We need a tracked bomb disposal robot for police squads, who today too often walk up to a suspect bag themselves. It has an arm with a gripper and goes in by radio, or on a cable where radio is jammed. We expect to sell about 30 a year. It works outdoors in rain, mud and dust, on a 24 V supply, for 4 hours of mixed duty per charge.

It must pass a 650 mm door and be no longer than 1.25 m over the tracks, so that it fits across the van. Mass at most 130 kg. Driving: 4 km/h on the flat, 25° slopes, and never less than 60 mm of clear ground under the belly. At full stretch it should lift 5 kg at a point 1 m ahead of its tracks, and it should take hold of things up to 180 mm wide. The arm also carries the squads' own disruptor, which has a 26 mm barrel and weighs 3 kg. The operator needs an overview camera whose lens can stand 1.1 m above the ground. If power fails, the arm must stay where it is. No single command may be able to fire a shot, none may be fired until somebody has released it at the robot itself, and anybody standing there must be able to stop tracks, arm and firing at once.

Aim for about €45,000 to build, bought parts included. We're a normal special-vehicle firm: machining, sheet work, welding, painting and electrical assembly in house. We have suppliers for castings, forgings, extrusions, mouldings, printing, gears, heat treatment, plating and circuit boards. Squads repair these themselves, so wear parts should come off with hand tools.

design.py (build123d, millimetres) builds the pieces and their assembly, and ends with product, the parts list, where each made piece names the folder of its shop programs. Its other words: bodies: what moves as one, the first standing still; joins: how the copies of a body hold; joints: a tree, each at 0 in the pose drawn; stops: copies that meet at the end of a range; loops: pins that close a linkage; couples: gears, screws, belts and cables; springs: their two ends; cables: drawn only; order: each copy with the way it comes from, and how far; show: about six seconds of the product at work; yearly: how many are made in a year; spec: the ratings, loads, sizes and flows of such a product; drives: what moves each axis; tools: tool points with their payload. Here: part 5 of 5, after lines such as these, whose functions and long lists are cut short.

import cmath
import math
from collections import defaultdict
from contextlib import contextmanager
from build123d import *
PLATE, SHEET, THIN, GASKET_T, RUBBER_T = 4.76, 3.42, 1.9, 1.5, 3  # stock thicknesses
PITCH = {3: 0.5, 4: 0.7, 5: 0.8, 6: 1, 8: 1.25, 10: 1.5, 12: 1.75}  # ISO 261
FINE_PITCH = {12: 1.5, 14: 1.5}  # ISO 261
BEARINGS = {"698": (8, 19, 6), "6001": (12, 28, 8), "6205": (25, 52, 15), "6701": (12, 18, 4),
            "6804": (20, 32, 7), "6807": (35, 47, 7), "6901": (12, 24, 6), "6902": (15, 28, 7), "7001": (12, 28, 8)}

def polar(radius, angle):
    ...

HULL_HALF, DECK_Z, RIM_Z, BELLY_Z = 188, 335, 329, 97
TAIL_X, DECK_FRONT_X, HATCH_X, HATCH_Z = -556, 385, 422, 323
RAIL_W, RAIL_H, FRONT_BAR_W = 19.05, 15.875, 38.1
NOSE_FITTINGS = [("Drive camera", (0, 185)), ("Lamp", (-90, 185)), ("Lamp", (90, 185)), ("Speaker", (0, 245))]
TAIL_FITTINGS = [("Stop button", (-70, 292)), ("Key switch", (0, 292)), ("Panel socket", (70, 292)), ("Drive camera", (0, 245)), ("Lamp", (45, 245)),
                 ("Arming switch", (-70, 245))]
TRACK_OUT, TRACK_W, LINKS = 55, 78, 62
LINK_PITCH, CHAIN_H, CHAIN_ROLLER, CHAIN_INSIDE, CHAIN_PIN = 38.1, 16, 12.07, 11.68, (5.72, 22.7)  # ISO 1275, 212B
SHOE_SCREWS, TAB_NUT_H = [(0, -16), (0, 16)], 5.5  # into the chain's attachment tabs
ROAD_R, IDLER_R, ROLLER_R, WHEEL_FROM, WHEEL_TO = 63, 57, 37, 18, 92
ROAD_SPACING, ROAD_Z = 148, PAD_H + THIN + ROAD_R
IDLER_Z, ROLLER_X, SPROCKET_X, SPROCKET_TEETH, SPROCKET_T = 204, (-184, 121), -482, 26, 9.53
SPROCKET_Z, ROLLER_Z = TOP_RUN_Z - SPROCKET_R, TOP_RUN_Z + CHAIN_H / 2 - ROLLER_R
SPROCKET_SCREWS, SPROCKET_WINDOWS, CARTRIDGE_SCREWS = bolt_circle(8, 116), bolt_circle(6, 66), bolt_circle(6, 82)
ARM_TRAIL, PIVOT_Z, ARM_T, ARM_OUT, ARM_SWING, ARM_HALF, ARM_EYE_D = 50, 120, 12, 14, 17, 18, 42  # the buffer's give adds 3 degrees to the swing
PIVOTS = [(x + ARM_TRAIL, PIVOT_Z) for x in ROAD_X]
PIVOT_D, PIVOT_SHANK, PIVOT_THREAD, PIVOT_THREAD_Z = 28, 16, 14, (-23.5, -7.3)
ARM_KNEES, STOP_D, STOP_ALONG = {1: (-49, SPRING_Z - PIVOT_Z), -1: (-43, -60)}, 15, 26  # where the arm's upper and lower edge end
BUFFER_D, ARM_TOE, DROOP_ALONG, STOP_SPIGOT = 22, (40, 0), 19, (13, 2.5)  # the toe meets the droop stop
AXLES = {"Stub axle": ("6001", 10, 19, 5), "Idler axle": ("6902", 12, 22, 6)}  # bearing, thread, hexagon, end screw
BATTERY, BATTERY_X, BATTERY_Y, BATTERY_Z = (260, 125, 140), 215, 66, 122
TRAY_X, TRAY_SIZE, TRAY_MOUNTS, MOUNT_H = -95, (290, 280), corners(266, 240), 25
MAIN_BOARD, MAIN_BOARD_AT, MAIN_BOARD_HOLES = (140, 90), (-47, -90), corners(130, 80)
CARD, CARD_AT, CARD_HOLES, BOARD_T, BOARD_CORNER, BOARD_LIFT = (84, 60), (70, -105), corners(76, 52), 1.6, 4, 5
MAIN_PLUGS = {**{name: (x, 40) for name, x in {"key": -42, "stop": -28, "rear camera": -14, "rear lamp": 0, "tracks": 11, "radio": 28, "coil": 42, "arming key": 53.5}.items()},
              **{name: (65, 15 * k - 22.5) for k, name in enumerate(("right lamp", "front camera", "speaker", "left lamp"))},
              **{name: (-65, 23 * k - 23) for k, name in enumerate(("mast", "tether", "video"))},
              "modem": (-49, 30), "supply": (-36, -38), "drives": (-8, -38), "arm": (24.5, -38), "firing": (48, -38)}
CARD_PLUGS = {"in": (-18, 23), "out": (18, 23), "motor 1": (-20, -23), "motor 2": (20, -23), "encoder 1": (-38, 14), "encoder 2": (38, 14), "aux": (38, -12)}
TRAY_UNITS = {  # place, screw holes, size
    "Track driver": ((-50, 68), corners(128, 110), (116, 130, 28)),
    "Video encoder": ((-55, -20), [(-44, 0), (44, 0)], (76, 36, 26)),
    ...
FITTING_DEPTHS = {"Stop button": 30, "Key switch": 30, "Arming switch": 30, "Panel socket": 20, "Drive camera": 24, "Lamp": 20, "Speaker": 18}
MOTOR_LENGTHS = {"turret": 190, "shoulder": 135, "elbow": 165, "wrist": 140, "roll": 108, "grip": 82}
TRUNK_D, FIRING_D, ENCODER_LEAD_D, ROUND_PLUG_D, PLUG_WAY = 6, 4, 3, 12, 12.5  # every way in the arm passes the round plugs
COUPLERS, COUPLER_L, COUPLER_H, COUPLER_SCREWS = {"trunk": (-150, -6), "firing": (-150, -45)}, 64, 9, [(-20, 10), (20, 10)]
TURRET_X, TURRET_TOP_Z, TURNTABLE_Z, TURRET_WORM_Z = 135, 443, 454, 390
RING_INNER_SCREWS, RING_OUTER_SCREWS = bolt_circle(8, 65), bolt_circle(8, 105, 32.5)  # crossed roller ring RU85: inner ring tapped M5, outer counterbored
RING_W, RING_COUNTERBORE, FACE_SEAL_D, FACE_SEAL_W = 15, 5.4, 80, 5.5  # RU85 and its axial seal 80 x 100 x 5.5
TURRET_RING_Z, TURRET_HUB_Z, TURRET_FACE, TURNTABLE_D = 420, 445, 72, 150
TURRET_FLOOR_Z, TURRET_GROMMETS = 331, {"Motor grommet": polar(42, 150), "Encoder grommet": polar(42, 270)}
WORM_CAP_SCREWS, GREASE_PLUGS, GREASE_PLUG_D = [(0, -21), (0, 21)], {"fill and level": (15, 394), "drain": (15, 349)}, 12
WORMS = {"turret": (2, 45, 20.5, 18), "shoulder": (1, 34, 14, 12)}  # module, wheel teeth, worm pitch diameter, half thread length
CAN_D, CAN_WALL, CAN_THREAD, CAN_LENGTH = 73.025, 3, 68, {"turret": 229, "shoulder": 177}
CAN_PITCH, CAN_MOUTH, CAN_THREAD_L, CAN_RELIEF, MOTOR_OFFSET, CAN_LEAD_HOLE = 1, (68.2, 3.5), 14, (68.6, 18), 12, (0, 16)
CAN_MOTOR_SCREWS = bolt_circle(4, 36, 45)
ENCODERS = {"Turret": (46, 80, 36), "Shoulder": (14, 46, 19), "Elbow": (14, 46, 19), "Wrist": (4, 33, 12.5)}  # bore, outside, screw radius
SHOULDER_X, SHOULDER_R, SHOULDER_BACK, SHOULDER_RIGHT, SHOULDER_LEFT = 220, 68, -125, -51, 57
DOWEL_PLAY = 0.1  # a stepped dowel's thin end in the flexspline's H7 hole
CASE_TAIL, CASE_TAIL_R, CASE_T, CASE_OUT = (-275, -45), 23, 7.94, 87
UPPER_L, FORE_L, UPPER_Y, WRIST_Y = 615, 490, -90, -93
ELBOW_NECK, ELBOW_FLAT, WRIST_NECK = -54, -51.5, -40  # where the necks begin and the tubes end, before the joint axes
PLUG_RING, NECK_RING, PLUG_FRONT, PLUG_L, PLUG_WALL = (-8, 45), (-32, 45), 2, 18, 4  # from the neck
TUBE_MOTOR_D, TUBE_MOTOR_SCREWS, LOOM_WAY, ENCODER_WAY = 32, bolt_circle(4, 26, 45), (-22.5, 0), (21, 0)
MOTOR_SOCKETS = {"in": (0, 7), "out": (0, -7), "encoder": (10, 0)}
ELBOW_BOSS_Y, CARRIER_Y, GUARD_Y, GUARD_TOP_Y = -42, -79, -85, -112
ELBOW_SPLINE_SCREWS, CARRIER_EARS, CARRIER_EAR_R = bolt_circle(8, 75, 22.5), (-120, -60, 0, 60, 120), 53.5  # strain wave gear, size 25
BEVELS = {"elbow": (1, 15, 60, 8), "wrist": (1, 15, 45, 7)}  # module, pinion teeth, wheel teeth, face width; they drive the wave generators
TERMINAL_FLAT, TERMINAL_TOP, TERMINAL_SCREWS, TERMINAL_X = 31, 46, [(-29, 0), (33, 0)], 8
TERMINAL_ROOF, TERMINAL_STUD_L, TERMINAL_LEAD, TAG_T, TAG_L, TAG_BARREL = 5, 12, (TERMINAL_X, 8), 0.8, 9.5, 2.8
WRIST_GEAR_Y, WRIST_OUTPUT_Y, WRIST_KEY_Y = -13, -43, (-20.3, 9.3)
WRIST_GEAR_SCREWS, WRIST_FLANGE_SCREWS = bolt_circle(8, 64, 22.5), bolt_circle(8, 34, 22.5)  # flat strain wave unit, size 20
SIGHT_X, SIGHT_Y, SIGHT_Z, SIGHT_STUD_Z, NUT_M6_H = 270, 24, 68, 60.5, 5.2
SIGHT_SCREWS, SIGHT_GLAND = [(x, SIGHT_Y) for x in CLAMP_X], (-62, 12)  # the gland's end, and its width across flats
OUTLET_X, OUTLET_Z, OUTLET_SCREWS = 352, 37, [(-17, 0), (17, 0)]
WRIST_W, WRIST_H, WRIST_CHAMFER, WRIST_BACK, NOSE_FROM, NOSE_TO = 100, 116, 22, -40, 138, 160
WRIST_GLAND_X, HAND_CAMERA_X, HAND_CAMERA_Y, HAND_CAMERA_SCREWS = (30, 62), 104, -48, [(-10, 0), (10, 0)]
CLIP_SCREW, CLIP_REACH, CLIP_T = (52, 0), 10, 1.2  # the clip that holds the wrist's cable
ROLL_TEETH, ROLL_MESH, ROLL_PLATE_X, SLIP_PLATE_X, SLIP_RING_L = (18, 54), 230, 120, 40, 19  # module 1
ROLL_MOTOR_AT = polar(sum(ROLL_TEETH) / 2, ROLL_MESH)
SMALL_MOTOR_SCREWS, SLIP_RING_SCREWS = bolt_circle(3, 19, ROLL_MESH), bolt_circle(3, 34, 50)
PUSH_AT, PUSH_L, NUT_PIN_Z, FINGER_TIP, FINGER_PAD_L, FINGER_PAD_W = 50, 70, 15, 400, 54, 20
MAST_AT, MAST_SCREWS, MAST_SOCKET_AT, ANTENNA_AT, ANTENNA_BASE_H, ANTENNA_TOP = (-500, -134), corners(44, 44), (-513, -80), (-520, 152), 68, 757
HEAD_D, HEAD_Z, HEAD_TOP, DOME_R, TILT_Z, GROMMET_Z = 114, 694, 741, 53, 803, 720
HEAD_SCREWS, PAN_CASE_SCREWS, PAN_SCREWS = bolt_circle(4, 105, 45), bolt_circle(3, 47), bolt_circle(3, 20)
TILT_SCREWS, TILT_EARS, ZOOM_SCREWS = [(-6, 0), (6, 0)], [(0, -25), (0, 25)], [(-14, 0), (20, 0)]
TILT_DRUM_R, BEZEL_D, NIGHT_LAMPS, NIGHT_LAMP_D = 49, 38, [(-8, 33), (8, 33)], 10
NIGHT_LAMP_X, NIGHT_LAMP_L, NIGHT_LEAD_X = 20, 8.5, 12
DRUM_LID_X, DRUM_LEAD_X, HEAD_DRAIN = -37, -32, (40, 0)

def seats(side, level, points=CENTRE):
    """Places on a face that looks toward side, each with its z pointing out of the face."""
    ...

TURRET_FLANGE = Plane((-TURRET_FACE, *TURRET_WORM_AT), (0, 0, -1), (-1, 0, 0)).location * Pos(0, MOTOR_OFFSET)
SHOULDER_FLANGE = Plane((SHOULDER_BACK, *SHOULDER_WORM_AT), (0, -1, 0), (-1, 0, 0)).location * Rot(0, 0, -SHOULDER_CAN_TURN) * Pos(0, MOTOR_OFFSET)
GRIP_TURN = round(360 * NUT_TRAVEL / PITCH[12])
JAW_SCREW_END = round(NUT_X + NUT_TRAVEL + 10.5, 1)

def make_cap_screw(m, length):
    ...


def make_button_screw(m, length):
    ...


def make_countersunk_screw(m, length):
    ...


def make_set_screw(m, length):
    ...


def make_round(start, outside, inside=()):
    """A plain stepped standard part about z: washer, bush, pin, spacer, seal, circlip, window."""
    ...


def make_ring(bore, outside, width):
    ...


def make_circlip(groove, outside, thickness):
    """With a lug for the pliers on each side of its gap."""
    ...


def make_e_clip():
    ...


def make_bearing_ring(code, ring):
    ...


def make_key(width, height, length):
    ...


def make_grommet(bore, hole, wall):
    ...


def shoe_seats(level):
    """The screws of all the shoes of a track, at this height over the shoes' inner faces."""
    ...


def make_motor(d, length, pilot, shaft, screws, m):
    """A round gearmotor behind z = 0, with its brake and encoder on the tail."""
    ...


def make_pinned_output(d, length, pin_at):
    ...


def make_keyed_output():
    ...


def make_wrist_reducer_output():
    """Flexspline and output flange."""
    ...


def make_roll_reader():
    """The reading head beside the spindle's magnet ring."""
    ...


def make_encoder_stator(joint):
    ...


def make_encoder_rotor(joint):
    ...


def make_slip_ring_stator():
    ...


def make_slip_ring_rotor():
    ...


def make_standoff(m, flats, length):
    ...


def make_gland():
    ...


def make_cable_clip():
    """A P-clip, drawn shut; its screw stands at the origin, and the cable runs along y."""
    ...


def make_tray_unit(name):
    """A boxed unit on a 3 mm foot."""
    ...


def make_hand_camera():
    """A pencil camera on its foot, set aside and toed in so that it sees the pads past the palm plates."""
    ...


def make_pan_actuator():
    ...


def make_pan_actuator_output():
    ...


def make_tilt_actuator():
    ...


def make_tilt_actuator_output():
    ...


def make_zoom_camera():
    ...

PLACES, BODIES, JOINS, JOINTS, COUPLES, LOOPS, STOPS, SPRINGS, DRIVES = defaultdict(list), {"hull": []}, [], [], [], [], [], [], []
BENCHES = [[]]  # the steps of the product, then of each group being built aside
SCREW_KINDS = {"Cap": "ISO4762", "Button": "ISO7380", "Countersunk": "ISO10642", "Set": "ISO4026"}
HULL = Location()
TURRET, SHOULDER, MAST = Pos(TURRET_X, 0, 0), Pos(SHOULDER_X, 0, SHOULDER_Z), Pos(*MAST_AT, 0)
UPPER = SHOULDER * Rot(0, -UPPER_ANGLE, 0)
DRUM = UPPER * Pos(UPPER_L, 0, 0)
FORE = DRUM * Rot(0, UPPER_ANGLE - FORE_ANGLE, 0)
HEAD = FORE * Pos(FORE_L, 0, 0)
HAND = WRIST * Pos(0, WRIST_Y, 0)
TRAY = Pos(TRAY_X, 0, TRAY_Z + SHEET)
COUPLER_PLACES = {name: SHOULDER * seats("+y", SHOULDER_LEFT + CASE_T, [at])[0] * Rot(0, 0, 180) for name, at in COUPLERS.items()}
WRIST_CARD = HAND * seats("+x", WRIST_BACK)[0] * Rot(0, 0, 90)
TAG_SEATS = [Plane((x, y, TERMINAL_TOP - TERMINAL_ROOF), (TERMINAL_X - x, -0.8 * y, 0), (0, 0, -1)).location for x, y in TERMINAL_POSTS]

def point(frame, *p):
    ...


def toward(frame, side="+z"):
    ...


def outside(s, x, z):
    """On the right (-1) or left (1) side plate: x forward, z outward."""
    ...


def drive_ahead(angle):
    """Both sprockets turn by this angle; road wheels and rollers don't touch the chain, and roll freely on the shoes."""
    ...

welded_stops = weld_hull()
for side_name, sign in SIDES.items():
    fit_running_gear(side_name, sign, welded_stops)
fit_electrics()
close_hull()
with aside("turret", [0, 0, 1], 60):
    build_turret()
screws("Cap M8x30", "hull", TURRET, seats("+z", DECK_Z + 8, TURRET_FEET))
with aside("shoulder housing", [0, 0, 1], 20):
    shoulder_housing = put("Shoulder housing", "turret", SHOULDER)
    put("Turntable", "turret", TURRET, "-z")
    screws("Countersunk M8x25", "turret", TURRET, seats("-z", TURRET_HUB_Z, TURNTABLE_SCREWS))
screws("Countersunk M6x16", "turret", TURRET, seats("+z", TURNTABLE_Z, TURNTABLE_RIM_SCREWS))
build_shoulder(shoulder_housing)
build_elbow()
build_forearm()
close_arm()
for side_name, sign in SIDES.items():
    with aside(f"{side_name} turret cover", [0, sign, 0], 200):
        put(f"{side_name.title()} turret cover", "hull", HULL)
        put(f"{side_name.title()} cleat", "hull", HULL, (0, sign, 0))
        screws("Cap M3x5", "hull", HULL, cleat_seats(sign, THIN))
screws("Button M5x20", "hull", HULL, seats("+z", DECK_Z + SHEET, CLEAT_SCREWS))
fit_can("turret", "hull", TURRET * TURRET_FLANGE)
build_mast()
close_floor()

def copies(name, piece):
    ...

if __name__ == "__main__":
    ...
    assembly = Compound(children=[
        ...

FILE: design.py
        *copies("Wrist reducer output", make_wrist_reducer_output()),  # Wrist reducer output
        *copies("Wrist encoder stator", make_encoder_stator("Wrist")),  # Wrist encoder stator
        *copies("Wrist encoder rotor", make_encoder_rotor("Wrist")),  # Wrist encoder rotor
        *copies("Bearing 6807 inner ring", make_bearing_ring("6807", "inner")),  # Bearing 6807 inner ring
        *copies("Bearing 6807 outer ring", make_bearing_ring("6807", "outer")),  # Bearing 6807 outer ring
        *copies("Grip motor", make_motor(26, MOTOR_LENGTHS["grip"], 13, 6, SMALL_MOTOR_SCREWS, 3)),  # Grip motor
        *copies("Grip motor output", make_pinned_output(6, 18, 13)),  # Grip motor output
        *copies("Shim 35", make_ring(35.1, 38.5, 1)),  # Shim 35
        *copies("Key 4x4x8", make_key(4, 4, 8)),  # Key 4x4x8
        *copies("Circlip 35", make_circlip(33, 41, 1.5)),  # Circlip 35
        *copies("Roll motor", make_motor(26, MOTOR_LENGTHS["roll"], 13, 6, SMALL_MOTOR_SCREWS, 3)),  # Roll motor
        *copies("Roll motor output", make_keyed_output()),  # Roll motor output
        *copies("Bearing 6701 inner ring", make_bearing_ring("6701", "inner")),  # Bearing 6701 inner ring
        *copies("Bearing 6701 outer ring", make_bearing_ring("6701", "outer")),  # Bearing 6701 outer ring
        *copies("Roll encoder stator", make_roll_reader()),  # Roll encoder stator
        *copies("Roll encoder rotor", make_ring(34.7, 43, 6)),  # Roll encoder rotor
        *copies("Standoff", make_standoff(4, 7, ROLL_PLATE_X - SLIP_PLATE_X)),  # Standoff
        *copies("Slip ring stator", make_slip_ring_stator()),  # Slip ring stator
        *copies("Slip ring rotor", make_slip_ring_rotor()),  # Slip ring rotor
        *copies("Gland", make_gland()),  # Gland
        *copies("Cable clip", make_cable_clip()),  # Cable clip
        *copies("Hand camera", make_hand_camera()),  # Hand camera
        *copies("E-clip", make_e_clip()),  # E-clip
        *copies("Short bush", make_ring(6.04, 8.03, 9)),  # Short bush
        *copies("Long bush", make_ring(6.04, 8.03, 18)),  # Long bush
        *copies("Pin 6x18", make_round(0, [(6, 18)])),  # Pin 6x18
        *copies("Pin 6x28", make_round(0, [(6, 28)])),  # Pin 6x28
        *copies("Access cap", make_round(0, [(47.3, 4)], [(0, 1.5), (43, 4)])),  # Access cap
        *copies("Board spacer", make_ring(3.2, 6, BOARD_LIFT)),  # Board spacer
        *copies("Grommet", make_grommet(4.4, 9, 9)),  # Grommet
        *copies("Pan actuator", make_pan_actuator()),  # Pan actuator
        *copies("Pan actuator output", make_pan_actuator_output()),  # Pan actuator output
        *copies("Pan seal", make_ring(30, 37.2, 4)),  # Pan seal
        *copies("Dome grommet", make_grommet(3, 9, 6)),  # Dome grommet
        *copies("Camera window", make_round(0, [(28, 2)])),  # Camera window
        *copies("Night lamp", make_round(0, [(NIGHT_LAMP_D, NIGHT_LAMP_L)])),  # Night lamp
        *copies("Zoom camera", make_zoom_camera()),  # Zoom camera
        *copies("Tilt actuator", make_tilt_actuator()),  # Tilt actuator
        *copies("Tilt actuator output", make_tilt_actuator_output()),  # Tilt actuator output
        *copies("Rubber mount", make_round(0, [(20, MOUNT_H)], [(5, 8), (0.5, MOUNT_H - 8), (5, MOUNT_H)])),  # Rubber mount
        *copies("Track driver", make_tray_unit("Track driver")),  # Track driver
        *copies("Video encoder", make_tray_unit("Video encoder")),  # Video encoder
        *copies("Radio", make_tray_unit("Radio")),  # Radio
        *copies("Contactor", make_tray_unit("Contactor")),  # Contactor
        *copies("Main fuse", make_tray_unit("Main fuse")),  # Main fuse
        *copies("Tether modem", make_tray_unit("Tether modem")),  # Tether modem
        *copies("Cap screw M6x45", make_cap_screw(6, 45)),  # Cap screw M6x45
        *copies("Cap screw M6x20", make_cap_screw(6, 20)),  # Cap screw M6x20
        *copies("Cap screw M8x20", make_cap_screw(8, 20)),  # Cap screw M8x20
        *copies("Cap screw M5x22", make_cap_screw(5, 22)),  # Cap screw M5x22
        *copies("Cap screw M5x6", make_cap_screw(5, 6)),  # Cap screw M5x6
        *copies("Cap screw M5x12", make_cap_screw(5, 12)),  # Cap screw M5x12
        *copies("Set screw M6x45", make_set_screw(6, 45)),  # Set screw M6x45
        *copies("Cap screw M6x30", make_cap_screw(6, 30)),  # Cap screw M6x30
        *copies("Cap screw M6x12", make_cap_screw(6, 12)),  # Cap screw M6x12
        *copies("Button screw M4x8", make_button_screw(4, 8)),  # Button screw M4x8
        *copies("Cap screw M4x8", make_cap_screw(4, 8)),  # Cap screw M4x8
        *copies("Countersunk screw M5x16", make_countersunk_screw(5, 16)),  # Countersunk screw M5x16
        *copies("Button screw M4x10", make_button_screw(4, 10)),  # Button screw M4x10
        *copies("Cap screw M5x20", make_cap_screw(5, 20)),  # Cap screw M5x20
        *copies("Countersunk screw M5x20", make_countersunk_screw(5, 20)),  # Countersunk screw M5x20
        *copies("Cap screw M3x8", make_cap_screw(3, 8)),  # Cap screw M3x8
        *copies("Cap screw M3x20", make_cap_screw(3, 20)),  # Cap screw M3x20
        *copies("Cap screw M4x25", make_cap_screw(4, 25)),  # Cap screw M4x25
        *copies("Cap screw M4x30", make_cap_screw(4, 30)),  # Cap screw M4x30
        *copies("Cap screw M4x16", make_cap_screw(4, 16)),  # Cap screw M4x16
        *copies("Cap screw M8x30", make_cap_screw(8, 30)),  # Cap screw M8x30
        *copies("Countersunk screw M8x25", make_countersunk_screw(8, 25)),  # Countersunk screw M8x25
        *copies("Countersunk screw M6x16", make_countersunk_screw(6, 16)),  # Countersunk screw M6x16
        *copies("Cap screw M5x16", make_cap_screw(5, 16)),  # Cap screw M5x16
        *copies("Cap screw M8x60", make_cap_screw(8, 60)),  # Cap screw M8x60
        *copies("Cap screw M5x40", make_cap_screw(5, 40)),  # Cap screw M5x40
        *copies("Cap screw M3x5", make_cap_screw(3, 5)),  # Cap screw M3x5
        *copies("Button screw M5x20", make_button_screw(5, 20)),  # Button screw M5x20
        *copies("Button screw M3x8", make_button_screw(3, 8)),  # Button screw M3x8
        *copies("Cap screw M6x40", make_cap_screw(6, 40)),  # Cap screw M6x40
        *copies("Countersunk screw M3x10", make_countersunk_screw(3, 10)),  # Countersunk screw M3x10
        *copies("Button screw M5x10", make_button_screw(5, 10)),  # Button screw M5x10
        *copies("Button screw M5x16", make_button_screw(5, 16)),  # Button screw M5x16
        *copies("Cap screw M5x25", make_cap_screw(5, 25)),  # Cap screw M5x25
        *copies("Cap screw M5x35", make_cap_screw(5, 35)),  # Cap screw M5x35
        *copies("Cap screw M3x35", make_cap_screw(3, 35)),  # Cap screw M3x35
        *copies("Cap screw M3x10", make_cap_screw(3, 10)),  # Cap screw M3x10
        *copies("Cap screw M3x6", make_cap_screw(3, 6)),  # Cap screw M3x6
        *copies("Cap screw M4x12", make_cap_screw(4, 12)),  # Cap screw M4x12
        *copies("Button screw M5x12", make_button_screw(5, 12)),  # Button screw M5x12
        *copies("Countersunk screw M4x12", make_countersunk_screw(4, 12)),  # Countersunk screw M4x12
        *copies("Cap screw M6x16", make_cap_screw(6, 16)),  # Cap screw M6x16
        *copies("Set screw M6x12", make_set_screw(6, 12)),  # Set screw M6x12
        *copies("Tapping screw", make_round(-9.5, [(2.9, 0), (5.5, 2.4)])),  # Tapping screw
        *copies("Cap screw M4x10", make_cap_screw(4, 10)),  # Cap screw M4x10
    ])

# ---------------------------------------------------------------- what each piece is
BLUE, BLACK, ANODISED = "#2f66b8 paint", "#1e1f22 paint", "#26272b anodised"
SHEET_ALLOY, ALLOY, HARD_ALLOY, SHAFT_STEEL = "aluminium 5052-H32", "aluminium 6061-T6", "aluminium 7075-T6", "alloy steel 42CrMo4"
MADE = [
    (SHEET_ALLOY, BLUE, "Side plate, Belly, Deck, Nose hatch, Floor hatch, Battery tray, Left cleat, Right cleat"),
    (SHEET_ALLOY, BLACK, "Nose hood, Left turret cover, Right turret cover"),
    (SHEET_ALLOY, "aluminium", "Battery strap, Battery gate, Electronics tray, Slip ring plate"),
    (ALLOY, BLUE, "Axle rail, Deck rail, Rear bar, Front bar, Turret bar, Spring bracket, Idler guide, Roller boss, Bump stop, Battery guide, Battery post, Keeper, Latch keeper"),
    (ALLOY, ANODISED, "Drive cartridge, Sprocket hub, Turntable, Motor flange, Turret can, Shoulder can, Can cap, Shoulder housing, Case plate, Case cover, "
                      "Upper arm root, Forearm root, Upper arm tube, Forearm tube, Elbow housing, Elbow lid, Socket saddle, Wrist head, Wrist cap, "
                      "Tool clamp, Tool rail, Disruptor holder, Sight post, Wrist case, Wrist end plate, Wrist nose, Palm, Palm plate, Mast foot, Lower mast tube, "
                      "Middle mast tube, Upper mast tube, Lower mast collar, Middle mast collar, Head plate, Head base"),
    (ALLOY, "aluminium", "Motor spacer, Turret housing, Turret floor, Worm cap, Worm carrier, Elbow carrier, Loom guard, Motor plug, Roll motor plate, "
                         "Wrist bearing plate, Wrist pilot, Wheel spacer, Idler spacer"),
    (HARD_ALLOY, ANODISED, "Swing arm, Idler slide, Turret hub, Shoulder hub, Elbow hub, Roll spindle, Inner link, Outer link, Push link, Finger"),
    ("stainless steel 304", "stainless steel", "Track shoe, Cable tube, Elbow cable tube, Ring clamp, Encoder rod, Jaw screw"),
    (SHAFT_STEEL, "blackened steel", "Pivot pin, Stub axle, Idler axle, Sprocket shaft, Shaft washer, Turret shaft, Input shaft, Elbow input shaft, Wrist shaft, Roll gear, Roll pinion"),
    (SHAFT_STEEL, "steel", "Turret worm, Shoulder worm"),
    ("stainless spring steel 301", "stainless steel", "Seat washer"),
    ("wear steel 450 HB", "blackened steel", "Sprocket ring"),
    ("phosphor bronze", "bronze", "Pivot bush, Jaw nut, Middle guide ring, Upper guide ring"),
    ("acetal (POM)", "#2b2c30 plastic", "Road wheel, Idler, Upper roller, Terminal block"),
    ("PA12", BLACK, "Dome, Tilt drum, Drum lid"),
    ("spring steel", "blackened steel", "Suspension spring"),
    ("rubber NR", "#55534e rubber", "Track pad"),
    ("rubber EPDM", "black rubber", "Deck gasket, Floor gasket, Gate pad, Finger pad"),
    ("FR4", "green plastic", "Main board, Driver card"),
]
PIECES = {name: {"folder": name.lower().replace(" ", "_"), "material": material, "finish": finish} for material, finish, names in MADE for name in names.split(", ")}


def thread(places, d, depth, male=False, pitch=None):
    """Threads that run in from these places."""
    return [{"male": male, "d": d, "pitch": pitch or PITCH[d], "from": point(p), "to": point(p, 0, 0, -depth)} for p in places]


def buy(name, what, grams=None, finish="steel", material="steel", threads=None, **more):
    PIECES[name] = {"bought": what, "finish": finish, "material": material, **({"grams": grams} if grams else {}), **({"threads": threads} if threads else {}), **more}


def buy_motor(name, what, grams, output_grams, threads, output_threads=None):
    buy(name, what, grams, "dark grey paint", threads=threads)
    buy(f"{name} output", what, output_grams, threads=output_threads)


for piece_name, planned in {
    "Pivot pin": thread(seats("+z", PIVOT_THREAD_Z[1]), PIVOT_THREAD, PIVOT_THREAD_Z[1] - PIVOT_THREAD_Z[0], male=True, pitch=FINE_PITCH[PIVOT_THREAD]),
    "Axle rail": thread(seats("+y", RAIL_W / 2, [(x, 0) for x, _ in PIVOTS]), PIVOT_THREAD, RAIL_W, pitch=FINE_PITCH[PIVOT_THREAD]),
    **{name: thread(seats("+z", ARM_OUT - 2), m, ARM_T - 2, male=True) for name, (_, m, _, _) in AXLES.items()},
    "Swing arm": thread(seats("+z", ARM_T / 2, [(-ARM_TRAIL, ROAD_Z - PIVOT_Z)]), 10, ARM_T),
    "Roller boss": thread(seats("+z", ARM_OUT), 10, ARM_OUT + PLATE),
    "Idler slide": thread(seats("+z", ARM_OUT), 12, ARM_OUT),
    "Motor flange": thread(seats("+z", 18), CAN_THREAD, 9, male=True, pitch=CAN_PITCH),
    **dict.fromkeys(("Turret can", "Shoulder can"), thread(seats("-z", CAN_MOUTH[1]), CAN_THREAD, CAN_THREAD_L - CAN_MOUTH[1], pitch=CAN_PITCH)),
    "Jaw screw": thread(seats("+x", JAW_SCREW_END), 12, JAW_SCREW_END - 183, male=True),
    "Jaw nut": thread(seats("+x", 10), 12, 20),
}.items():
    PIECES[piece_name]["threads"] = planned

for piece_name in PLACES:
    words = piece_name.split()
    if words[0] in SCREW_KINDS and words[1] == "screw":
        PIECES[piece_name] = {"bought": f"{SCREW_KINDS[words[0]]} {words[2]}", "finish": "blackened steel"}
    elif words[0] == "Bearing":
        PIECES[piece_name] = {"bought": f"BEARING {words[1]}"}
    elif words[0] == "Pin":
        PIECES[piece_name] = {"bought": f"ISO2338 {words[1]}"}
    elif words[0] == "Clinch":
        PIECES[piece_name] = {"bought": f"CLINCH {words[2]}"}
    elif words[0] == "Key" and words[1] != "switch":
        buy(piece_name, f"parallel key DIN 6885 A {words[1]}, 42CrMo4", material=SHAFT_STEEL)
    elif words[0] == "Circlip":
        buy(piece_name, f"retaining ring (spring clip) DIN 471 for a {words[1]} mm shaft", material="spring steel", flexible=True)
for piece_name, standard in {"Nut M4": "ISO4032 M4", "Nut M5": "ISO4032 M5", "Nut M6": "ISO4032 M6", "Can O-ring": "ORING 65x2", "Foot O-ring": "ORING 126x2.5",
                             "Elbow O-ring": "ORING 86x2", "E-clip": "DIN6799 9", "Tapping screw": "TAPPING 2.9x9.5"}.items():
    PIECES[piece_name] = {"bought": standard}
buy("Gland", "cable gland M12 x 1.5 with a 12 mm thread, for cables of 3 to 7", 12, "chrome", "brass", thread(seats("+z", 0), 12, 12, male=True, pitch=1.5))
buy("Bearing 7001 inner ring", "angular contact ball bearing 7001 A, 12 x 28 x 8", 7)
buy("Bearing 7001 outer ring", "angular contact ball bearing 7001 A, 12 x 28 x 8", 14)
buy("Gasket shim", "shim washer DIN 988, 6 x 12 x 1.2")
buy("Hatch seal", "self-adhesive EPDM foam seal strip 5 x 5", 8, "black rubber", "foam")
for sealed, masses in {"6001": (8, 14), "6701": (1, 2), "6807": (11, 18), "6902": (6, 11)}.items():
    for ring_name, mass in zip(("inner", "outer"), masses):
        buy(f"Bearing {sealed} {ring_name} ring", "sealed ball bearing {}-2RS, {} x {} x {}".format(sealed, *BEARINGS[sealed]), mass)
buy("Roller ring inner", "crossed roller bearing RU85, 55 x 120 x 15", 350, threads=thread(seats("+z", RING_W, RING_INNER_SCREWS), 5, RING_W))
buy("Roller ring outer", "crossed roller bearing RU85, 55 x 120 x 15", 650)
buy("Elbow ring inner", "slim crossed roller bearing RA8008, 80 x 96 x 8", 50)
buy("Elbow ring outer", "slim crossed roller bearing RA8008, 80 x 96 x 8", 60)
buy("Wide washer M5", "washer ISO 7093, 5.3 x 15 x 1.2")
buy("Wide washer M6", "washer ISO 7093, 6.4 x 18 x 1.6")
buy("Stepped pin 5x16", f"hardened and ground stepped dowel pin, 5 m6 x 10 and {5 - DOWEL_PLAY} h6 x 6")
buy("Stepped pin 4x12", f"hardened and ground stepped dowel pin, 4 m6 x 7 and {4 - DOWEL_PLAY} h6 x 5")
buy("Shim 35", "shim washer 35 x 38.5 x 1")
buy("Shim 20", "shim washer 20 x 23.5 x 1.5, from a set in steps of 0.05")
buy("Short bush", "sintered bronze bush 6 x 8 x 9", None, "bronze", "sintered bronze")
buy("Long bush", "sintered bronze bush 6 x 8 x 18", None, "bronze", "sintered bronze")
buy("Sprocket seal", "double-lip shaft seal 30 x 52 x 7", 15, "black rubber", "rubber NBR")
buy("Turret seal", "shaft seal 32 x 42 x 7", 8, "black rubber", "rubber NBR")
buy("Worm seal", "springless shaft seal 12 x 19 x 3", 1, "black rubber", "rubber NBR")
buy("Grease plug", "screw plug DIN 908 M12 x 1.5 with a captive sealing ring", threads=thread(seats("+z", 0), GREASE_PLUG_D, 12, male=True, pitch=FINE_PITCH[GREASE_PLUG_D]))
buy("Pan seal", "springless shaft seal 30 x 37 x 4", 3, "black rubber", "rubber NBR")
buy("Access cap", "rubber-covered sealing cap 47 x 4", 12, "black rubber", "rubber NBR")
buy("Buffer", f"buffer sleeve {STOP_D - 0.3} x {BUFFER_D} x {ARM_OUT}, 80 Shore A", 3, "black rubber", "rubber NR")
buy("Face seal", "axial shaft seal (gamma ring) 80 x 100 x 5.5", 30, "black rubber", "rubber NBR")
buy("Grommet", "sealing cable grommet 4.5 x 9", 1, "black rubber", "rubber EPDM")
buy("Dome grommet", "sealing cable grommet 3 x 9", 1, "black rubber", "rubber EPDM")
buy("Motor grommet", "split sealing cable grommet 6 x 14", 2, "black rubber", "rubber NBR")
buy("Flange grommet", "split sealing cable grommet 6 x 12.5", 2, "black rubber", "rubber NBR")
buy("Cable clip", "nylon P-clip for a 6 mm cable, 10 wide, M4 hole", 1, "black plastic", "PA6")
buy("Encoder grommet", "split sealing cable grommet 3 x 14", 2, "black rubber", "rubber NBR")
buy("Trunk coupler", "keyed 10-pole push-pull plug and free socket, 12 mm, 4.5 A a pole, in a holder", 30, "chrome", "brass")
buy("Firing coupler", "keyed screened 4-pole push-pull plug and free socket, 12 mm, in a holder", 30, "chrome", "brass")
buy("Rubber mount", "rubber mount 20 x 25, M5 both ends", 18, "black rubber", threads=thread(seats("+z", MOUNT_H) + seats("-z", 0), 5, 8))
buy("Board spacer", "nylon spacer 3.2 x 6 x 5", None, "white plastic", "PA6")
buy("Standoff", f"hex standoff M4 x {ROLL_PLATE_X - SLIP_PLATE_X}, male-female", None, "brass", "brass",
    thread(seats("+z", 0), 4, 6, male=True) + thread(seats("+z", ROLL_PLATE_X - SLIP_PLATE_X), 4, 10))

buy("Track chain", f"stainless double-pitch roller chain ISO 1275 C212B, bent attachments with M4 nuts on both sides of every link, connecting link, "
                   f"pitch {LINK_PITCH}, {LINKS * LINK_PITCH:.0f} mm long", 2300, "stainless steel", "stainless steel 304", thread(shoe_seats(0), 4, TAB_NUT_H))
buy("Latch", "over-centre draw latch (toggle clip), stainless", 35, "stainless steel", "stainless steel 304")
buy("Star knob", "star knob 30 with M6 x 20 stud", 16, "black plastic", threads=thread(seats("+z", 6), 6, 20, male=True))
buy("Binding post", f"spring binding post, M4 x {TERMINAL_STUD_L} stud", 8, "chrome", "brass", thread(seats("+z", 0), 4, TERMINAL_STUD_L, male=True))
buy("Ring tag", "tinned crimp ring terminal M4 for 0.25 mm2", material="copper")
buy_motor("Track motor", "brushless gear motor 24 V 500 W 3000 rpm, 20:1 bevel-planetary gearbox with hollow shaft, spring brake and encoder", 3900, 400, thread(seats("+z", 0, CARTRIDGE_SCREWS), 6, 14))
buy_motor("Turret motor", "DC gear motor 24 V 60 W 3000 rpm, 26:1 planetary, brake and encoder", 950, 15, thread(seats("+z", 0, CAN_MOTOR_SCREWS), 3, 7))
buy_motor("Shoulder motor", "DC servo motor 24 V 150 W 7000 rpm 0.19 N m, brake and encoder", 680, 15, thread(seats("+z", 0, CAN_MOTOR_SCREWS), 3, 7))
buy_motor("Elbow motor", "brushless gear motor 24 V 60 W 8000 rpm, 32 mm, 12:1 planetary rated 2 N m, brake, encoder and built-in CAN driver", 520, 6, thread(seats("+z", 0, TUBE_MOTOR_SCREWS), 3, 7))
buy_motor("Wrist motor", "brushless gear motor 24 V 30 W 4000 rpm, 32 mm, 5.3:1 planetary rated 1 N m, brake, encoder and built-in CAN driver", 440, 6, thread(seats("+z", 0, TUBE_MOTOR_SCREWS), 3, 7))
buy_motor("Roll motor", "DC gear motor 24 V 20 W 5000 rpm, 139:1 planetary, brake and encoder", 270, 6, thread(seats("+z", 0, SMALL_MOTOR_SCREWS), 3, 7))
buy_motor("Grip motor", "DC gear motor 24 V 20 W 7400 rpm, 51:1 planetary, encoder", 200, 6, thread(seats("+z", 0, SMALL_MOTOR_SCREWS), 3, 7))
buy_motor("Pan actuator", "hollow-shaft servo actuator 12 V 5 W, 1 N m", 130, 20, thread(seats("+z", 0, PAN_CASE_SCREWS), 3, 7), thread(seats("+z", 6, PAN_SCREWS), 3, 6))
buy_motor("Tilt actuator", "sealed flat servo actuator 12 V 2 W, 0.4 N m", 35, 6, None, thread(seats("+z", 11.5, TILT_SCREWS), 3, 6))
for piece_name, mass in (("Circular spline", 520), ("Flexspline", 130), ("Wave generator", 240)):
    buy(piece_name, "strain wave reducer component set, size 32, 100:1, 178 N m at 2000 rpm, 281 N m average and 433 N m peak at most", mass)
for piece_name, mass in (("Elbow circular spline", 240), ("Elbow flexspline", 60), ("Elbow wave generator", 120)):
    buy(piece_name, "strain wave reducer component set, size 25, 100:1, 87 N m at 2000 rpm, 140 N m average and 204 N m peak at most", mass)
for piece_name, mass in (("Wrist reducer", 370), ("Wrist reducer output", 200), ("Wrist wave generator", 80)):
    buy(piece_name, "flat strain wave reducer unit with crossed roller output, size 20, 100:1, 34 N m average and 57 N m peak at most", mass, "blackened steel")
PIECES["Elbow circular spline"]["threads"] = thread(seats("-y", CARRIER_Y, ELBOW_SPLINE_SCREWS), 4, 14)
PIECES["Wrist reducer output"]["threads"] = thread(seats("-y", WRIST_OUTPUT_Y, WRIST_FLANGE_SCREWS), 5, 10.5)
for joint_name, (worm_module, wheel_teeth, worm_d, _) in WORMS.items():
    buy(f"{joint_name.title()} wheel", f"throated worm wheel of CuSn12Ni2 bronze, module {worm_module}, {wheel_teeth} teeth, for a single-start worm of {worm_d} mm", None, "bronze", "phosphor bronze")
for joint_name, (bevel_module, pinion_teeth, wheel_teeth, _) in BEVELS.items():
    buy(f"{joint_name.title()} pinion", f"hardened bevel pinion, module {bevel_module}, {pinion_teeth} teeth", material=SHAFT_STEEL)
    buy(f"{joint_name.title()} bevel wheel", f"hardened bevel gear, module {bevel_module}, {wheel_teeth} teeth", material=SHAFT_STEEL)
for joint_name, (encoder_bore, encoder_d, _) in ENCODERS.items():
    buy(f"{joint_name} encoder stator", f"absolute magnetic ring encoder 5 V, {encoder_bore} mm bore", encoder_d // 3, "green plastic", "FR4")
    buy(f"{joint_name} encoder rotor", f"absolute magnetic ring encoder 5 V, {encoder_bore} mm bore", encoder_bore // 2)
buy("Roll encoder stator", "absolute magnetic ring encoder 5 V with a side reading head, 35 mm bore", 5, "green plastic", "FR4")
buy("Roll encoder rotor", "absolute magnetic ring encoder 5 V with a side reading head, 35 mm bore", 17)
buy("Slip ring stator", "capsule slip ring, 6 ways of 2 A", 22, "black plastic", "PA6", thread(seats("+x", 4, SLIP_RING_SCREWS), 3, 4))
buy("Slip ring rotor", "capsule slip ring, 6 ways of 2 A", 6, "black plastic", "PA6")
buy("Battery", "LiFePO4 battery pack 25.6 V 25 Ah with 60 A protection (BMS), fuse and thermistor", 6500, "dark grey plastic", "ABS")
buy("Track driver", "dual brushless motor driver 24 V 2 x 60 A with brake outputs, 31 V braking chopper and resistor, CAN", 450, "aluminium", "aluminium")
buy("Video encoder", "five-channel video encoder 12 V 6 W", 120, "black paint", "aluminium")
buy("Radio", "data and video radio 12 V 10 W with two separately coded switch outputs", 220, "aluminium", "aluminium")
buy("Tether modem", "two-wire line modem 12 V 3 W, transformer isolated and surge protected, with a serial port and a two-port Ethernet switch", 150, "black paint", "aluminium")
buy("Contactor", "DC contactor 150 A, coil 24 V 3 W", 350, "black plastic", "PA6")
buy("Main fuse", "covered fuse box: bolt-down fuse 80 A, self-resetting blade breakers of 5 A (logic) and 15 A (arm)", 70, "black plastic", "PA6")
for piece_name, description, mass, look in (
    ("Stop button", "emergency stop switch, 22 mm, latching, 24 V 6 A", 45, "red plastic"),
    ("Key switch", "key switch, 22 mm, 24 V 10 A", 50, "chrome"),
    ("Arming switch", "key switch, 22 mm, 24 V 10 A, with a key of its own that comes out only when off", 50, "chrome"),
    ("Panel socket", "sealed keyed 12-pole socket, 22 mm", 35, "steel"),
    ("Drive camera", "sealed panel camera 12 V 1 W with microphone", 70, "black paint"),
    ("Lamp", "sealed LED lamp 12 V 3 W", 45, "chrome"),
    ("Speaker", "sealed speaker with amplifier 12 V 3 W", 80, "black plastic"),
):
    buy(piece_name, description, mass, look, "aluminium", thread(seats("+z", 0), 22, 14, male=True, pitch=1.5))
buy("Panel nut", "panel nut M22 x 1.5", None, "steel", "brass", thread(seats("+z", 4), 22, 4, pitch=1.5))
buy("Antenna nut", "panel nut M16 x 1", None, "steel", "brass", thread(seats("+z", 4), 16, 4, pitch=1))
buy("Antenna base", "sprung antenna base on a 50 ohm N bulkhead socket", 110, "chrome", "brass", thread(seats("+z", 0), 16, 14, male=True, pitch=1) + thread(seats("+z", ANTENNA_BASE_H), 8, 12))
buy("Antenna", "sheathed whip antenna, 50 ohm", 70, "black plastic", "PA6", thread(seats("+z", 0), 8, 10, male=True))
buy("Plug", "sealed keyed 12-pole push-pull plug with boot", 35, "#2b2c30 plastic", "aluminium")
buy("Arm socket", "sealed keyed 12-pole right-angle socket", 45, BLACK, "aluminium")
buy("Sight camera", "bullet camera 12 V 2 W with LED ring", 190, BLACK, "aluminium", thread(seats("-z", 0), 6, 8))
buy("Hand camera", "pencil camera 12 V 1 W on its foot", 60, BLACK, "aluminium")
buy("Zoom camera", "zoom block camera 12 V 3 W", 110, "dark grey paint", "aluminium", thread(seats("-y", -14, ZOOM_SCREWS), 3, 6))
buy("Night lamp", "sealed infrared LED lamp 12 V 0.3 W, 10 mm", 1, "black plastic", "PC")
buy("Camera window", "glass window 28 x 2", 3, "clear", "glass")


# ---------------------------------------------------------------- cables
def along(body, frame, *spots):
    """Corners of a cable's way, on one body."""
    return [(body, (frame * Pos(*p)).position) for p in spots]


def lane(route, sideways):
    """The same way, moved sideways to one cable's place in a loom."""
    bodies, spots = zip(*route)
    runs, moved = [(b - a).normalized() for a, b in zip(spots, spots[1:])], []
    for body, here, before, after in zip(bodies, spots, runs[:1] + runs, runs + runs[-1:]):
        sideways -= before * (sideways.dot(before + after) / before.dot(before + after))
        moved.append((body, here + sideways))
    return moved


def cable(d, *parts, bend=4, finish="black rubber"):
    """Its corners are rounded to bend diameters, as far as their legs allow. Its ties and its inside plugs aren't drawn."""
    bodies, spots = zip(*sum(parts, []))
    spans = [b - a for a, b in zip(spots, spots[1:])]
    legs = [0, *[bend * d * math.tan(math.radians(a.get_angle(b) / 2)) for a, b in zip(spans, spans[1:])], 0]
    room = [min(1, 0.98 * span.length / max(a + b, 0.1)) for span, a, b in zip(spans, legs, legs[1:])]
    through = [(bodies[0], spots[0], spans[0])]
    for k in range(1, len(spans)):
        leg = legs[k] * min(room[k - 1:k + 1])
        through += [(bodies[k], spots[k] + span.normalized() * reach, span) for span, reach in ((spans[k - 1], -leg), (spans[k], leg))[leg < 0.3:]]
    through.append((bodies[-1], spots[-1], spans[-1]))
    CABLES.append({"d": d, "finish": finish, "through": [[body, point(Pos(p)), toward(HULL, heading)] for body, p, heading in through]})


def main_plug(name, height):
    """Straight up from a plug of the main board."""
    plug = (TRAY * Pos(*MAIN_BOARD_AT) * Pos(*MAIN_PLUGS[name], BOARD_LIFT + BOARD_T)).position
    return along("hull", HULL, plug, (plug.X, plug.Y, height))


def card_plug(body, card, name, *heights):
    return along(body, card, *[(*CARD_PLUGS[name], BOARD_LIFT + BOARD_T + h) for h in heights])


def unit_plug(name, at, height):
    """Straight down into the top of a unit on the tray."""
    middle, _, size = TRAY_UNITS[name]
    plug = (TRAY * Pos(*middle) * Pos(*at, size[2])).position
    return along("hull", HULL, (plug.X, plug.Y, height), plug)


def wire_hull():
    """Leads to the electronics and to the nose are 250 mm longer than drawn, so that either hatch comes off plugged in."""
    socket_x, socket_z = BATTERY_X + BATTERY[0] / 2 + 8, BATTERY_Z + 110
    for s, turn_x in ((-1, 60), (1, -40)):
        cable(11, along("hull", HULL, (socket_x, s * (BATTERY_Y + 18), socket_z), (socket_x, s * 170, socket_z), (turn_x, s * 170, socket_z)),
              unit_plug("Main fuse", (-15 * s, 0), socket_z), finish="red rubber")
        motor = outside(s, SPROCKET_X + 240, SPROCKET_Z).position - Vector(0, s * 66, 0)
        cable(10, unit_plug("Track driver", (-15, s * 45), 255)[::-1], along("hull", Pos(motor), (0, 0, 255 - SPROCKET_Z), (0, 0, 35)))
    cable(13, along("hull", TRAY, (70, 10, 18), (70, -10, 18)), finish="red rubber")  # fuse to contactor
    cable(13, unit_plug("Contactor", (-12, 12), 240)[::-1], unit_plug("Track driver", (25, -35), 240), finish="red rubber")
    cable(7, unit_plug("Contactor", (20, -12), 212)[::-1], unit_plug("Main fuse", (23, -9), 212), finish="red rubber")  # to the arm's breaker
    for d, plug, name, at, height in ((5, "supply", "Main fuse", (0, 0), 262), (7, "drives", "Main fuse", (-22, -8), 215), (3, "coil", "Contactor", (-14, -14), 200),
                                      (4, "tracks", "Track driver", (0, -50), 180), (4, "radio", "Radio", (-20, 0), 190), (4.5, "video", "Video encoder", (-10, 0), 172),
                                      (4, "modem", "Tether modem", (0, -30), 225)):
        cable(d, main_plug(plug, height), unit_plug(name, at, height))
    for plug, (name, (y, z)) in zip(("stop", "key", "tether", "rear camera", "rear lamp", "arming key"), TAIL_FITTINGS):
        cable(4, main_plug(plug, z - 6), along("hull", HULL, (-440, y, z), (TAIL_X + FITTING_DEPTHS[name], y, z)))
    y, z = dict(TAIL_FITTINGS)["Panel socket"]  # the tether's line pair goes straight to the modem
    cable(3, unit_plug("Tether modem", (0, 35), z + 5)[::-1], along("hull", HULL, (-440, y, z + 5), (TAIL_X + FITTING_DEPTHS["Panel socket"], y, z + 5)))
    for k, (plug, (name, (y, z))) in enumerate(zip(("front camera", "right lamp", "left lamp", "speaker"), NOSE_FITTINGS)):
        over, drop = (-60, -90, 90, -50)[k], 380 + 2 * k
        cable(3.5, main_plug(plug, 275), along("hull", HULL, (60, over, 275), (310, over, 275), (drop, y, 275), (drop, y, z), (HATCH_X - FITTING_DEPTHS[name], y, z)))
    cable(5, main_plug("mast", 268), along("hull", Pos(*MAST_SOCKET_AT), (0, 0, 268), (0, 0, DECK_Z - FITTING_DEPTHS["Panel socket"])))
    cable(5, unit_plug("Radio", (20, 20), 280)[::-1], along("hull", Pos(*ANTENNA_AT), (0, 0, 280), (0, 0, DECK_Z - 18)))


def into_can(body, flange, length):
    """Through a motor flange's lead hole to the motor's tail."""
    return along(body, flange, (*CAN_LEAD_HOLE, length - 2), (0, 19 - MOTOR_OFFSET, length + 10))


def up_the_turret(start, x, y, top):
    """From a plug in the hull through the turret's shaft, at x, y off its axis, into the shoulder housing."""
    return start + along("hull", TURRET, (x, y, start[-1][1].Z)) + along("turret", SHOULDER, (TURRET_X - SHOULDER_X + x, y, top))


def wire_turret():
    card, drop, lid = TRAY * Pos(*CARD_AT), TURRET_X - SHOULDER_X, SHOULDER_LEFT + CASE_T + COUPLER_H
    cable(8, main_plug("arm", 170), card_plug("hull", card, "in", 39, 0))
    hole, grommet = (TURRET_FLANGE * Pos(*CAN_LEAD_HOLE)).position, TURRET_GROMMETS["Motor grommet"]
    cable(6, card_plug("hull", card, "motor 1", 0, 152), along("hull", TURRET, (*grommet, 282), (*grommet, 341), (-45, hole.Y, 366), (-45, hole.Y, hole.Z)),
          into_can("hull", TURRET * TURRET_FLANGE, MOTOR_LENGTHS["turret"]), bend=3)
    grommet = TURRET_GROMMETS["Encoder grommet"]
    cable(ENCODER_LEAD_D, card_plug("hull", card, "encoder 1", 0, 156),
          along("hull", TURRET, (*grommet, 286), (*grommet, 342), (0, -54, 364), (0, -54, TURRET_RING_Z - 13), (0, -40, TURRET_RING_Z - 13)))
    hole = (SHOULDER_FLANGE * Pos(*CAN_LEAD_HOLE)).position
    cable(7, up_the_turret(card_plug("hull", card, "motor 2", 0, 150), -2, 6, hole.Z), along("turret", SHOULDER, (-114, hole.Y, hole.Z)),
          into_can("turret", SHOULDER * SHOULDER_FLANGE, MOTOR_LENGTHS["shoulder"]), bend=3)
    cable(ENCODER_LEAD_D, up_the_turret(card_plug("hull", card, "encoder 2", 0, 166), 8, 2, 2), along("turret", SHOULDER, (drop + 8, 70, 2), (-12, 70, -14), (-12, 55, -14)))
    for name, d, start, x, y, z in (("trunk", TRUNK_D, card_plug("hull", card, "out", 0, 160), 3, -6, 12), ("firing", FIRING_D, main_plug("firing", 296), -5, -6, 16)):
        cable(d, up_the_turret(start, x, y, z), along("turret", SHOULDER, (drop + x, lid, z - 12), (drop + x - 10, lid, COUPLERS[name][1]))[:1 + (name == "firing")],
              along("turret", COUPLER_PLACES[name], (-COUPLER_L / 2, 0, COUPLER_H)))


def wire_arm():
    """The trunk runs from plug to plug, one length a joint, through the hollow shoulder and elbow; the firing cable lies beside it."""
    tube, lid = UPPER * Pos(0, UPPER_Y, 0), SHOULDER_LEFT + CASE_T + COUPLER_H
    elbow_tail, wrist_tail = (joint + neck + PLUG_FRONT - PLUG_WALL - MOTOR_LENGTHS[name] for name, joint, neck in (("elbow", UPPER_L, ELBOW_NECK), ("wrist", FORE_L, WRIST_NECK)))
    shoulder = along("turret", SHOULDER, (-110, lid + 4, -20), (0, lid + 4, 0)) + along("upper arm", tube, (0, -13, 0), (70, -13, 0))
    loose_turn = [(u, y, v) for (u, v), y in ((polar(33, 180), -116), (polar(44, 125), -118), (polar(44, 60), -122), (polar(46, 0), -126))]
    elbow = along("upper arm", DRUM, (-130, -114, 0), *loose_turn, (0, -126, 0)) + along("forearm", FORE, (0, 13, 0), (70, 13, 0))

    def from_coupler(name, turn_x, back_z):
        """The slack loop in the side case."""
        return along("turret", COUPLER_PLACES[name], (COUPLER_L / 2, 0, COUPLER_H)) + along("turret", SHOULDER, (turn_x, lid, COUPLERS[name][1] - 4), (turn_x, lid + 4, back_z))

    def socket(body, frame, tail, name, back):
        return along(body, frame, (tail, *MOTOR_SOCKETS[name]), (tail - back, *MOTOR_SOCKETS[name]))

    wrist_motor = FORE * Rot(180, 0, 0)
    cable(TRUNK_D, from_coupler("trunk", -212, -46), lane(shoulder, Vector(0, 0, 2.2)), socket("upper arm", tube, elbow_tail, "in", 60)[::-1], bend=3)
    cable(TRUNK_D, socket("upper arm", tube, elbow_tail, "out", 50), along("upper arm", tube, (elbow_tail - 90, 16, -12), (elbow_tail - 90, -24, 2)),
          lane(elbow, Vector(0, 0, 2.2)), socket("forearm", wrist_motor, wrist_tail, "in", 60)[::-1], bend=3)
    cable(TRUNK_D, socket("forearm", wrist_motor, wrist_tail, "out", 50),
          along("forearm", FORE, (wrist_tail - 90, -14, -14), (wrist_tail - 90, 0, 22), (OUTLET_X - 8, 0, 20), (OUTLET_X + 3, 0, OUTLET_Z)), bend=3)
    cable(FIRING_D, from_coupler("firing", -232, -22), lane(shoulder, Vector(0, 0, -3)), along("upper arm", tube, (260, -24, -3)), lane(elbow, Vector(0, 0, -3))[:-2],
          along("forearm", FORE, (-1, -10, -3), (*TERMINAL_LEAD, -3), (*TERMINAL_LEAD, TERMINAL_FLAT)), bend=3)
    for tag in TAG_SEATS:
        barrel = (tag * Pos(TAG_L, 0, TAG_BARREL / 2)).position
        cable(1.2, along("forearm", FORE, (*TERMINAL_LEAD, TERMINAL_FLAT), (*TERMINAL_LEAD, barrel.Z), barrel), bend=3)
    cable(ENCODER_LEAD_D, socket("upper arm", tube, elbow_tail, "encoder", 30), along("upper arm", tube, (elbow_tail - 30, -19, 0)),
          along("upper arm", DRUM, (-50, -109, 0), (-38, GUARD_TOP_Y - 3, -4), (-22, GUARD_TOP_Y - 3, -6)))
    cable(ENCODER_LEAD_D, socket("forearm", wrist_motor, wrist_tail, "encoder", 30), along("forearm", FORE, (wrist_tail - 30, *ENCODER_WAY)),
          along("forearm", HEAD, (-15, *ENCODER_WAY), (-14, 28, 0)))
    cable(4, along("forearm", FORE, (SIGHT_X + SIGHT_GLAND[0], SIGHT_Y, SIGHT_Z + 31), (180, SIGHT_Y, SIGHT_Z + 31), (180, -4, OUTLET_Z + 20), (OUTLET_X - 12, -4, OUTLET_Z + 20)), bend=6)


def wire_wrist():
    """The slack lies between plug and clip, beside the hand's sweep, and unrolls round the wrist head; the run from clip to gland turns with the hand.

    The loop is drawn standing clear of the head at every pitch.
    """
    gland, plug_z, beside = WRIST_GLAND_X[0], OUTLET_Z + 20, WRIST_W / 2 + 8
    eye_x, eye_z = CLIP_SCREW[0] + CLIP_REACH, -WRIST_H / 2 - CLIP_T - TRUNK_D / 2
    runs = [  # places and headings
        ("forearm", FORE, [((OUTLET_X + 74, 0, plug_z), "+x")]),
        ("forearm", HEAD, [((-20, 0, plug_z), "+x"), ((56, 30, 26), (2, 1, -3)), ((100, 18, -24), (2, -6, 1))]),
        ("wrist", HAND, [((eye_x + 24, beside, eye_z - 26), (0, -3, 1)), ((eye_x, 8, eye_z), "-y"), ((eye_x, -20, eye_z), "-y"), ((80, -beside - 2, -24), (1, 0, 3)),
                         ((68, -beside, 62), (-1, 0, 3)), ((44, -26, 106), (-1, 2, 0)), ((gland, 0, 80), "-z"), ((gland, 0, 44), "-z"), ((4, -15, 0), (-2, -1, -2))]),
        ("wrist", WRIST_CARD, [((*CARD_PLUGS["in"], BOARD_LIFT + BOARD_T), "-z")]),
    ]
    CABLES.append({"d": TRUNK_D, "finish": "black rubber", "through": [[body, point(frame, *p), toward(frame, heading)] for body, frame, run in runs for p, heading in run]})


def wire_hand():
    gland = WRIST_GLAND_X[1]
    cable(4.5, card_plug("wrist", WRIST_CARD, "motor 1", 0, 16), along("wrist", HAND, (-4, *ROLL_MOTOR_AT), (ROLL_PLATE_X - MOTOR_LENGTHS["roll"], *ROLL_MOTOR_AT)))
    cable(ENCODER_LEAD_D, card_plug("wrist", WRIST_CARD, "encoder 2", 0, 20), along("wrist", HAND, (20, 32, 24), (70, 32, 24), (95, *polar(28, 45)), (ROLL_PLATE_X - 6, *polar(28, 45))))
    cable(4.5, card_plug("wrist", WRIST_CARD, "motor 2", 0, 16), along("wrist", HAND, (4, 5, -4), (SLIP_PLATE_X - SLIP_RING_L, 5, -4)))
    cable(3, along("gripper", HAND, (SLIP_PLATE_X + 11, 0, 0), (140 - MOTOR_LENGTHS["grip"], 0, 0)))
    cable(3, along("wrist", HAND, (HAND_CAMERA_X - 10, HAND_CAMERA_Y - 2, 78.4), (HAND_CAMERA_X - 22, HAND_CAMERA_Y, 80), (gland, 0, 96), (gland, 0, 32), (gland, 34, 30), (10, 34, 30)),
          card_plug("wrist", WRIST_CARD, "aux", 16, 0))


def wire_mast():
    """The loose turns pay out as the mast is drawn up."""
    turns = [(*polar(42, 150 + 72 * k), 455 + 4 * k) for k in range(16)]
    cable(4.5, along("hull", Pos(*MAST_SOCKET_AT), (0, 0, DECK_Z + 80), (0, 0, DECK_Z + 105)), along("hull", MAST, *turns[1:], (-32, -14, 540)),
          along("upper mast", MAST, (-36, 0, 615), (-78, 0, 670), (-78, 0, GROMMET_Z), (-60, 0, GROMMET_Z), (-27, 0, GROMMET_Z)), bend=6)
    # From the dome's grommet to the drum the lead has no jacket: its five 1 mm cores lie side by side in a slack loop, drawn as one
    tilt = MAST * Pos(0, 0, TILT_Z)
    cable(3, along("upper mast", MAST, (-21, 0, 706), (-21, 0, 696), (0, 0, 696)), along("dome", tilt, (0, 0, -48)),
          along("tilt drum", tilt, (6, 0, -32), (-4, 0, -24), (-23, 0, -36), (DRUM_LEAD_X, 0, -30), (DRUM_LEAD_X, 0, -12), (-28, 0, -4)), bend=3)
    cable(3, along("tilt drum", MAST, (0, 14, TILT_Z), (0, 16.5, TILT_Z)))
    for y, z in NIGHT_LAMPS:
        cable(2, along("tilt drum", MAST * Pos(0, 0, TILT_Z), (NIGHT_LAMP_X, y, z), (NIGHT_LEAD_X, y, z), (NIGHT_LEAD_X, y, 20)))


CABLES = []
for wire in (wire_hull, wire_turret, wire_arm, wire_wrist, wire_hand, wire_mast):
    wire()


def from_the_hull_out(joints, body="hull"):
    return [j for joint in joints if joint["on"] == body for j in (joint, *from_the_hull_out(joints, joint["moves"]))]


product = {
    "name": "Tracked bomb disposal robot",
    "yearly": 30,
    "pieces": PIECES,
    "bodies": BODIES,
    "joins": JOINS,
    "joints": from_the_hull_out(JOINTS),
    "stops": STOPS,
    "loops": LOOPS,
    "couples": COUPLES,
    "springs": SPRINGS,
    "drives": DRIVES,
    "tools": [{"on": "Palm-1", "at": point(HAND, FINGER_TIP - FINGER_PAD_L / 2, 0, 0), "payload_kg": 5}],

    # Rails; every cable carries its own return.
    #   Battery, 24 V: two 25.6 V 25 Ah packs, each on a 2 x 6 mm2 lead to the main fuse (80 A); they are charged outside the robot.
    #   Drive rail, 24 V: from the fuse through the contactor (150 A) and 2 x 10 mm2 to the track driver (2 x 58 A peak), whose chopper holds the rail under 31 V.
    #     The arm's branch goes through the 15 A breaker beside the contactor and 2 x 1.5 mm2 to the main board and the hull's card.
    #     That card's 7 A fuse feeds the trunk up the arm: 2 x 0.75 mm2, a CAN pair, 12 V and two video lines. The controller keeps the sums under 15 and 7 A.
    #     Key switch, stop button and the main board's output lie in series with the coil.
    #   Logic rail, 24 V 3 A: from the 5 A breaker through the key switch to the main board, which makes 12 V 2 A (radio, video encoder, cameras: 1.8 A),
    #     a second 12 V 2 A (lamps, speaker, tether modem: 1.3 A), a third (mast: 0.8 A) and 3.3 V 0.5 A. Each card makes 5 V for its encoders, and 3.3 V.
    #   Firing rail, 24 V 70 mA: from the logic rail through the stop button and the arming switch. It alone feeds the four relays and the firing capacitor.
    #     A released line relay shorts its line and parts both wires from the robot. The capacitor stays dumped until the operator arms it from afar and the controller permits it.
    #     The shot is a second command, which closes a relay and a transistor in series. Both commands come from the radio's own switch outputs, or from two isolated
    #     24 V loops in the tether; the controller can give neither. The lines have a screened cable of their own, 4 x 0.25 mm2, from "firing" to the posts.
    # Drivers and inputs; a motor's cable also holds six cores of 0.14 mm2 for its brake and its encoder.
    #   Track motors and brakes: track driver, on CAN from "tracks".
    #   Card in the hull: "motor 1" turret (6 A peak, 2 x 0.75 mm2), "motor 2" shoulder (12 A, 2 x 1.5 mm2), "encoder 1" and "encoder 2" their ring encoders.
    #   Elbow (limited to 2.8 A) and wrist pitch (1.5 A): drivers in the motors' tails, on the trunk; each works its brake and reads its joint's ring encoder.
    #   Card in the wrist case: "motor 1" roll (2 A), "encoder 2" its ring encoder, "motor 2" grip (2 A, by the slip ring), "aux" the hand camera.
    #     It ends the trunk: its "out" takes the CAN bus's 120 ohm end plug, which isn't drawn
    #   Sight camera: from the trunk at the arm socket. Pan, tilt, zoom camera and its night lamps: "mast", by the deck socket and the pan actuator's hollow shaft.
    #   Stop button "stop", key switch "key", arming switch "arming key"; drive cameras, lamps and speaker on plugs of their names.
    #   Tether socket: its arm and fire loops on "tether", its line pair on the tether modem ("modem"). No core of it shares a conductor with the robot.
    "cables": CABLES,
    "order": BENCHES[0],
    "show": [
        {"move": {**drive_ahead(360), "camera pan": 40, "camera tilt": -20}, "seconds": 1},
        {"move": {"wrist pitch": -190, "grip": GRIP_TURN, "camera pan": 0}, "seconds": 1.5},
        {"move": {"shoulder": -38, "elbow": 42, "wrist roll": 90}, "seconds": 1.2},
        {"move": {"grip": GRIP_TURN // 4}, "seconds": 0.8},
        {"move": {"shoulder": 15, "elbow": 30, "turret": 60, "camera pan": 50, "camera tilt": 15}, "seconds": 1.5},
    ],
    "spec": {"grams": 100000, "size": [None, 570, None], "volts": 24, "run_hours": 4,
             "work": [{"drive": "grip", "by": "motor", "out": "jaw nut", "travel": 35, "newtons": 700, "rated": 900}],
             "loads": [{"on": "Finger-1", "newtons": 50, "way": [0, 0, -1], "at": point(HAND, FINGER_TIP - FINGER_PAD_L / 2, 0, 10)},
                       {"on": "Road wheel-3", "newtons": 1100, "way": [0, 0, 1], "at": [0, -HULL_HALF - TRACK_OUT, ROAD_Z - ROAD_R + CHAIN_H]}]},
}
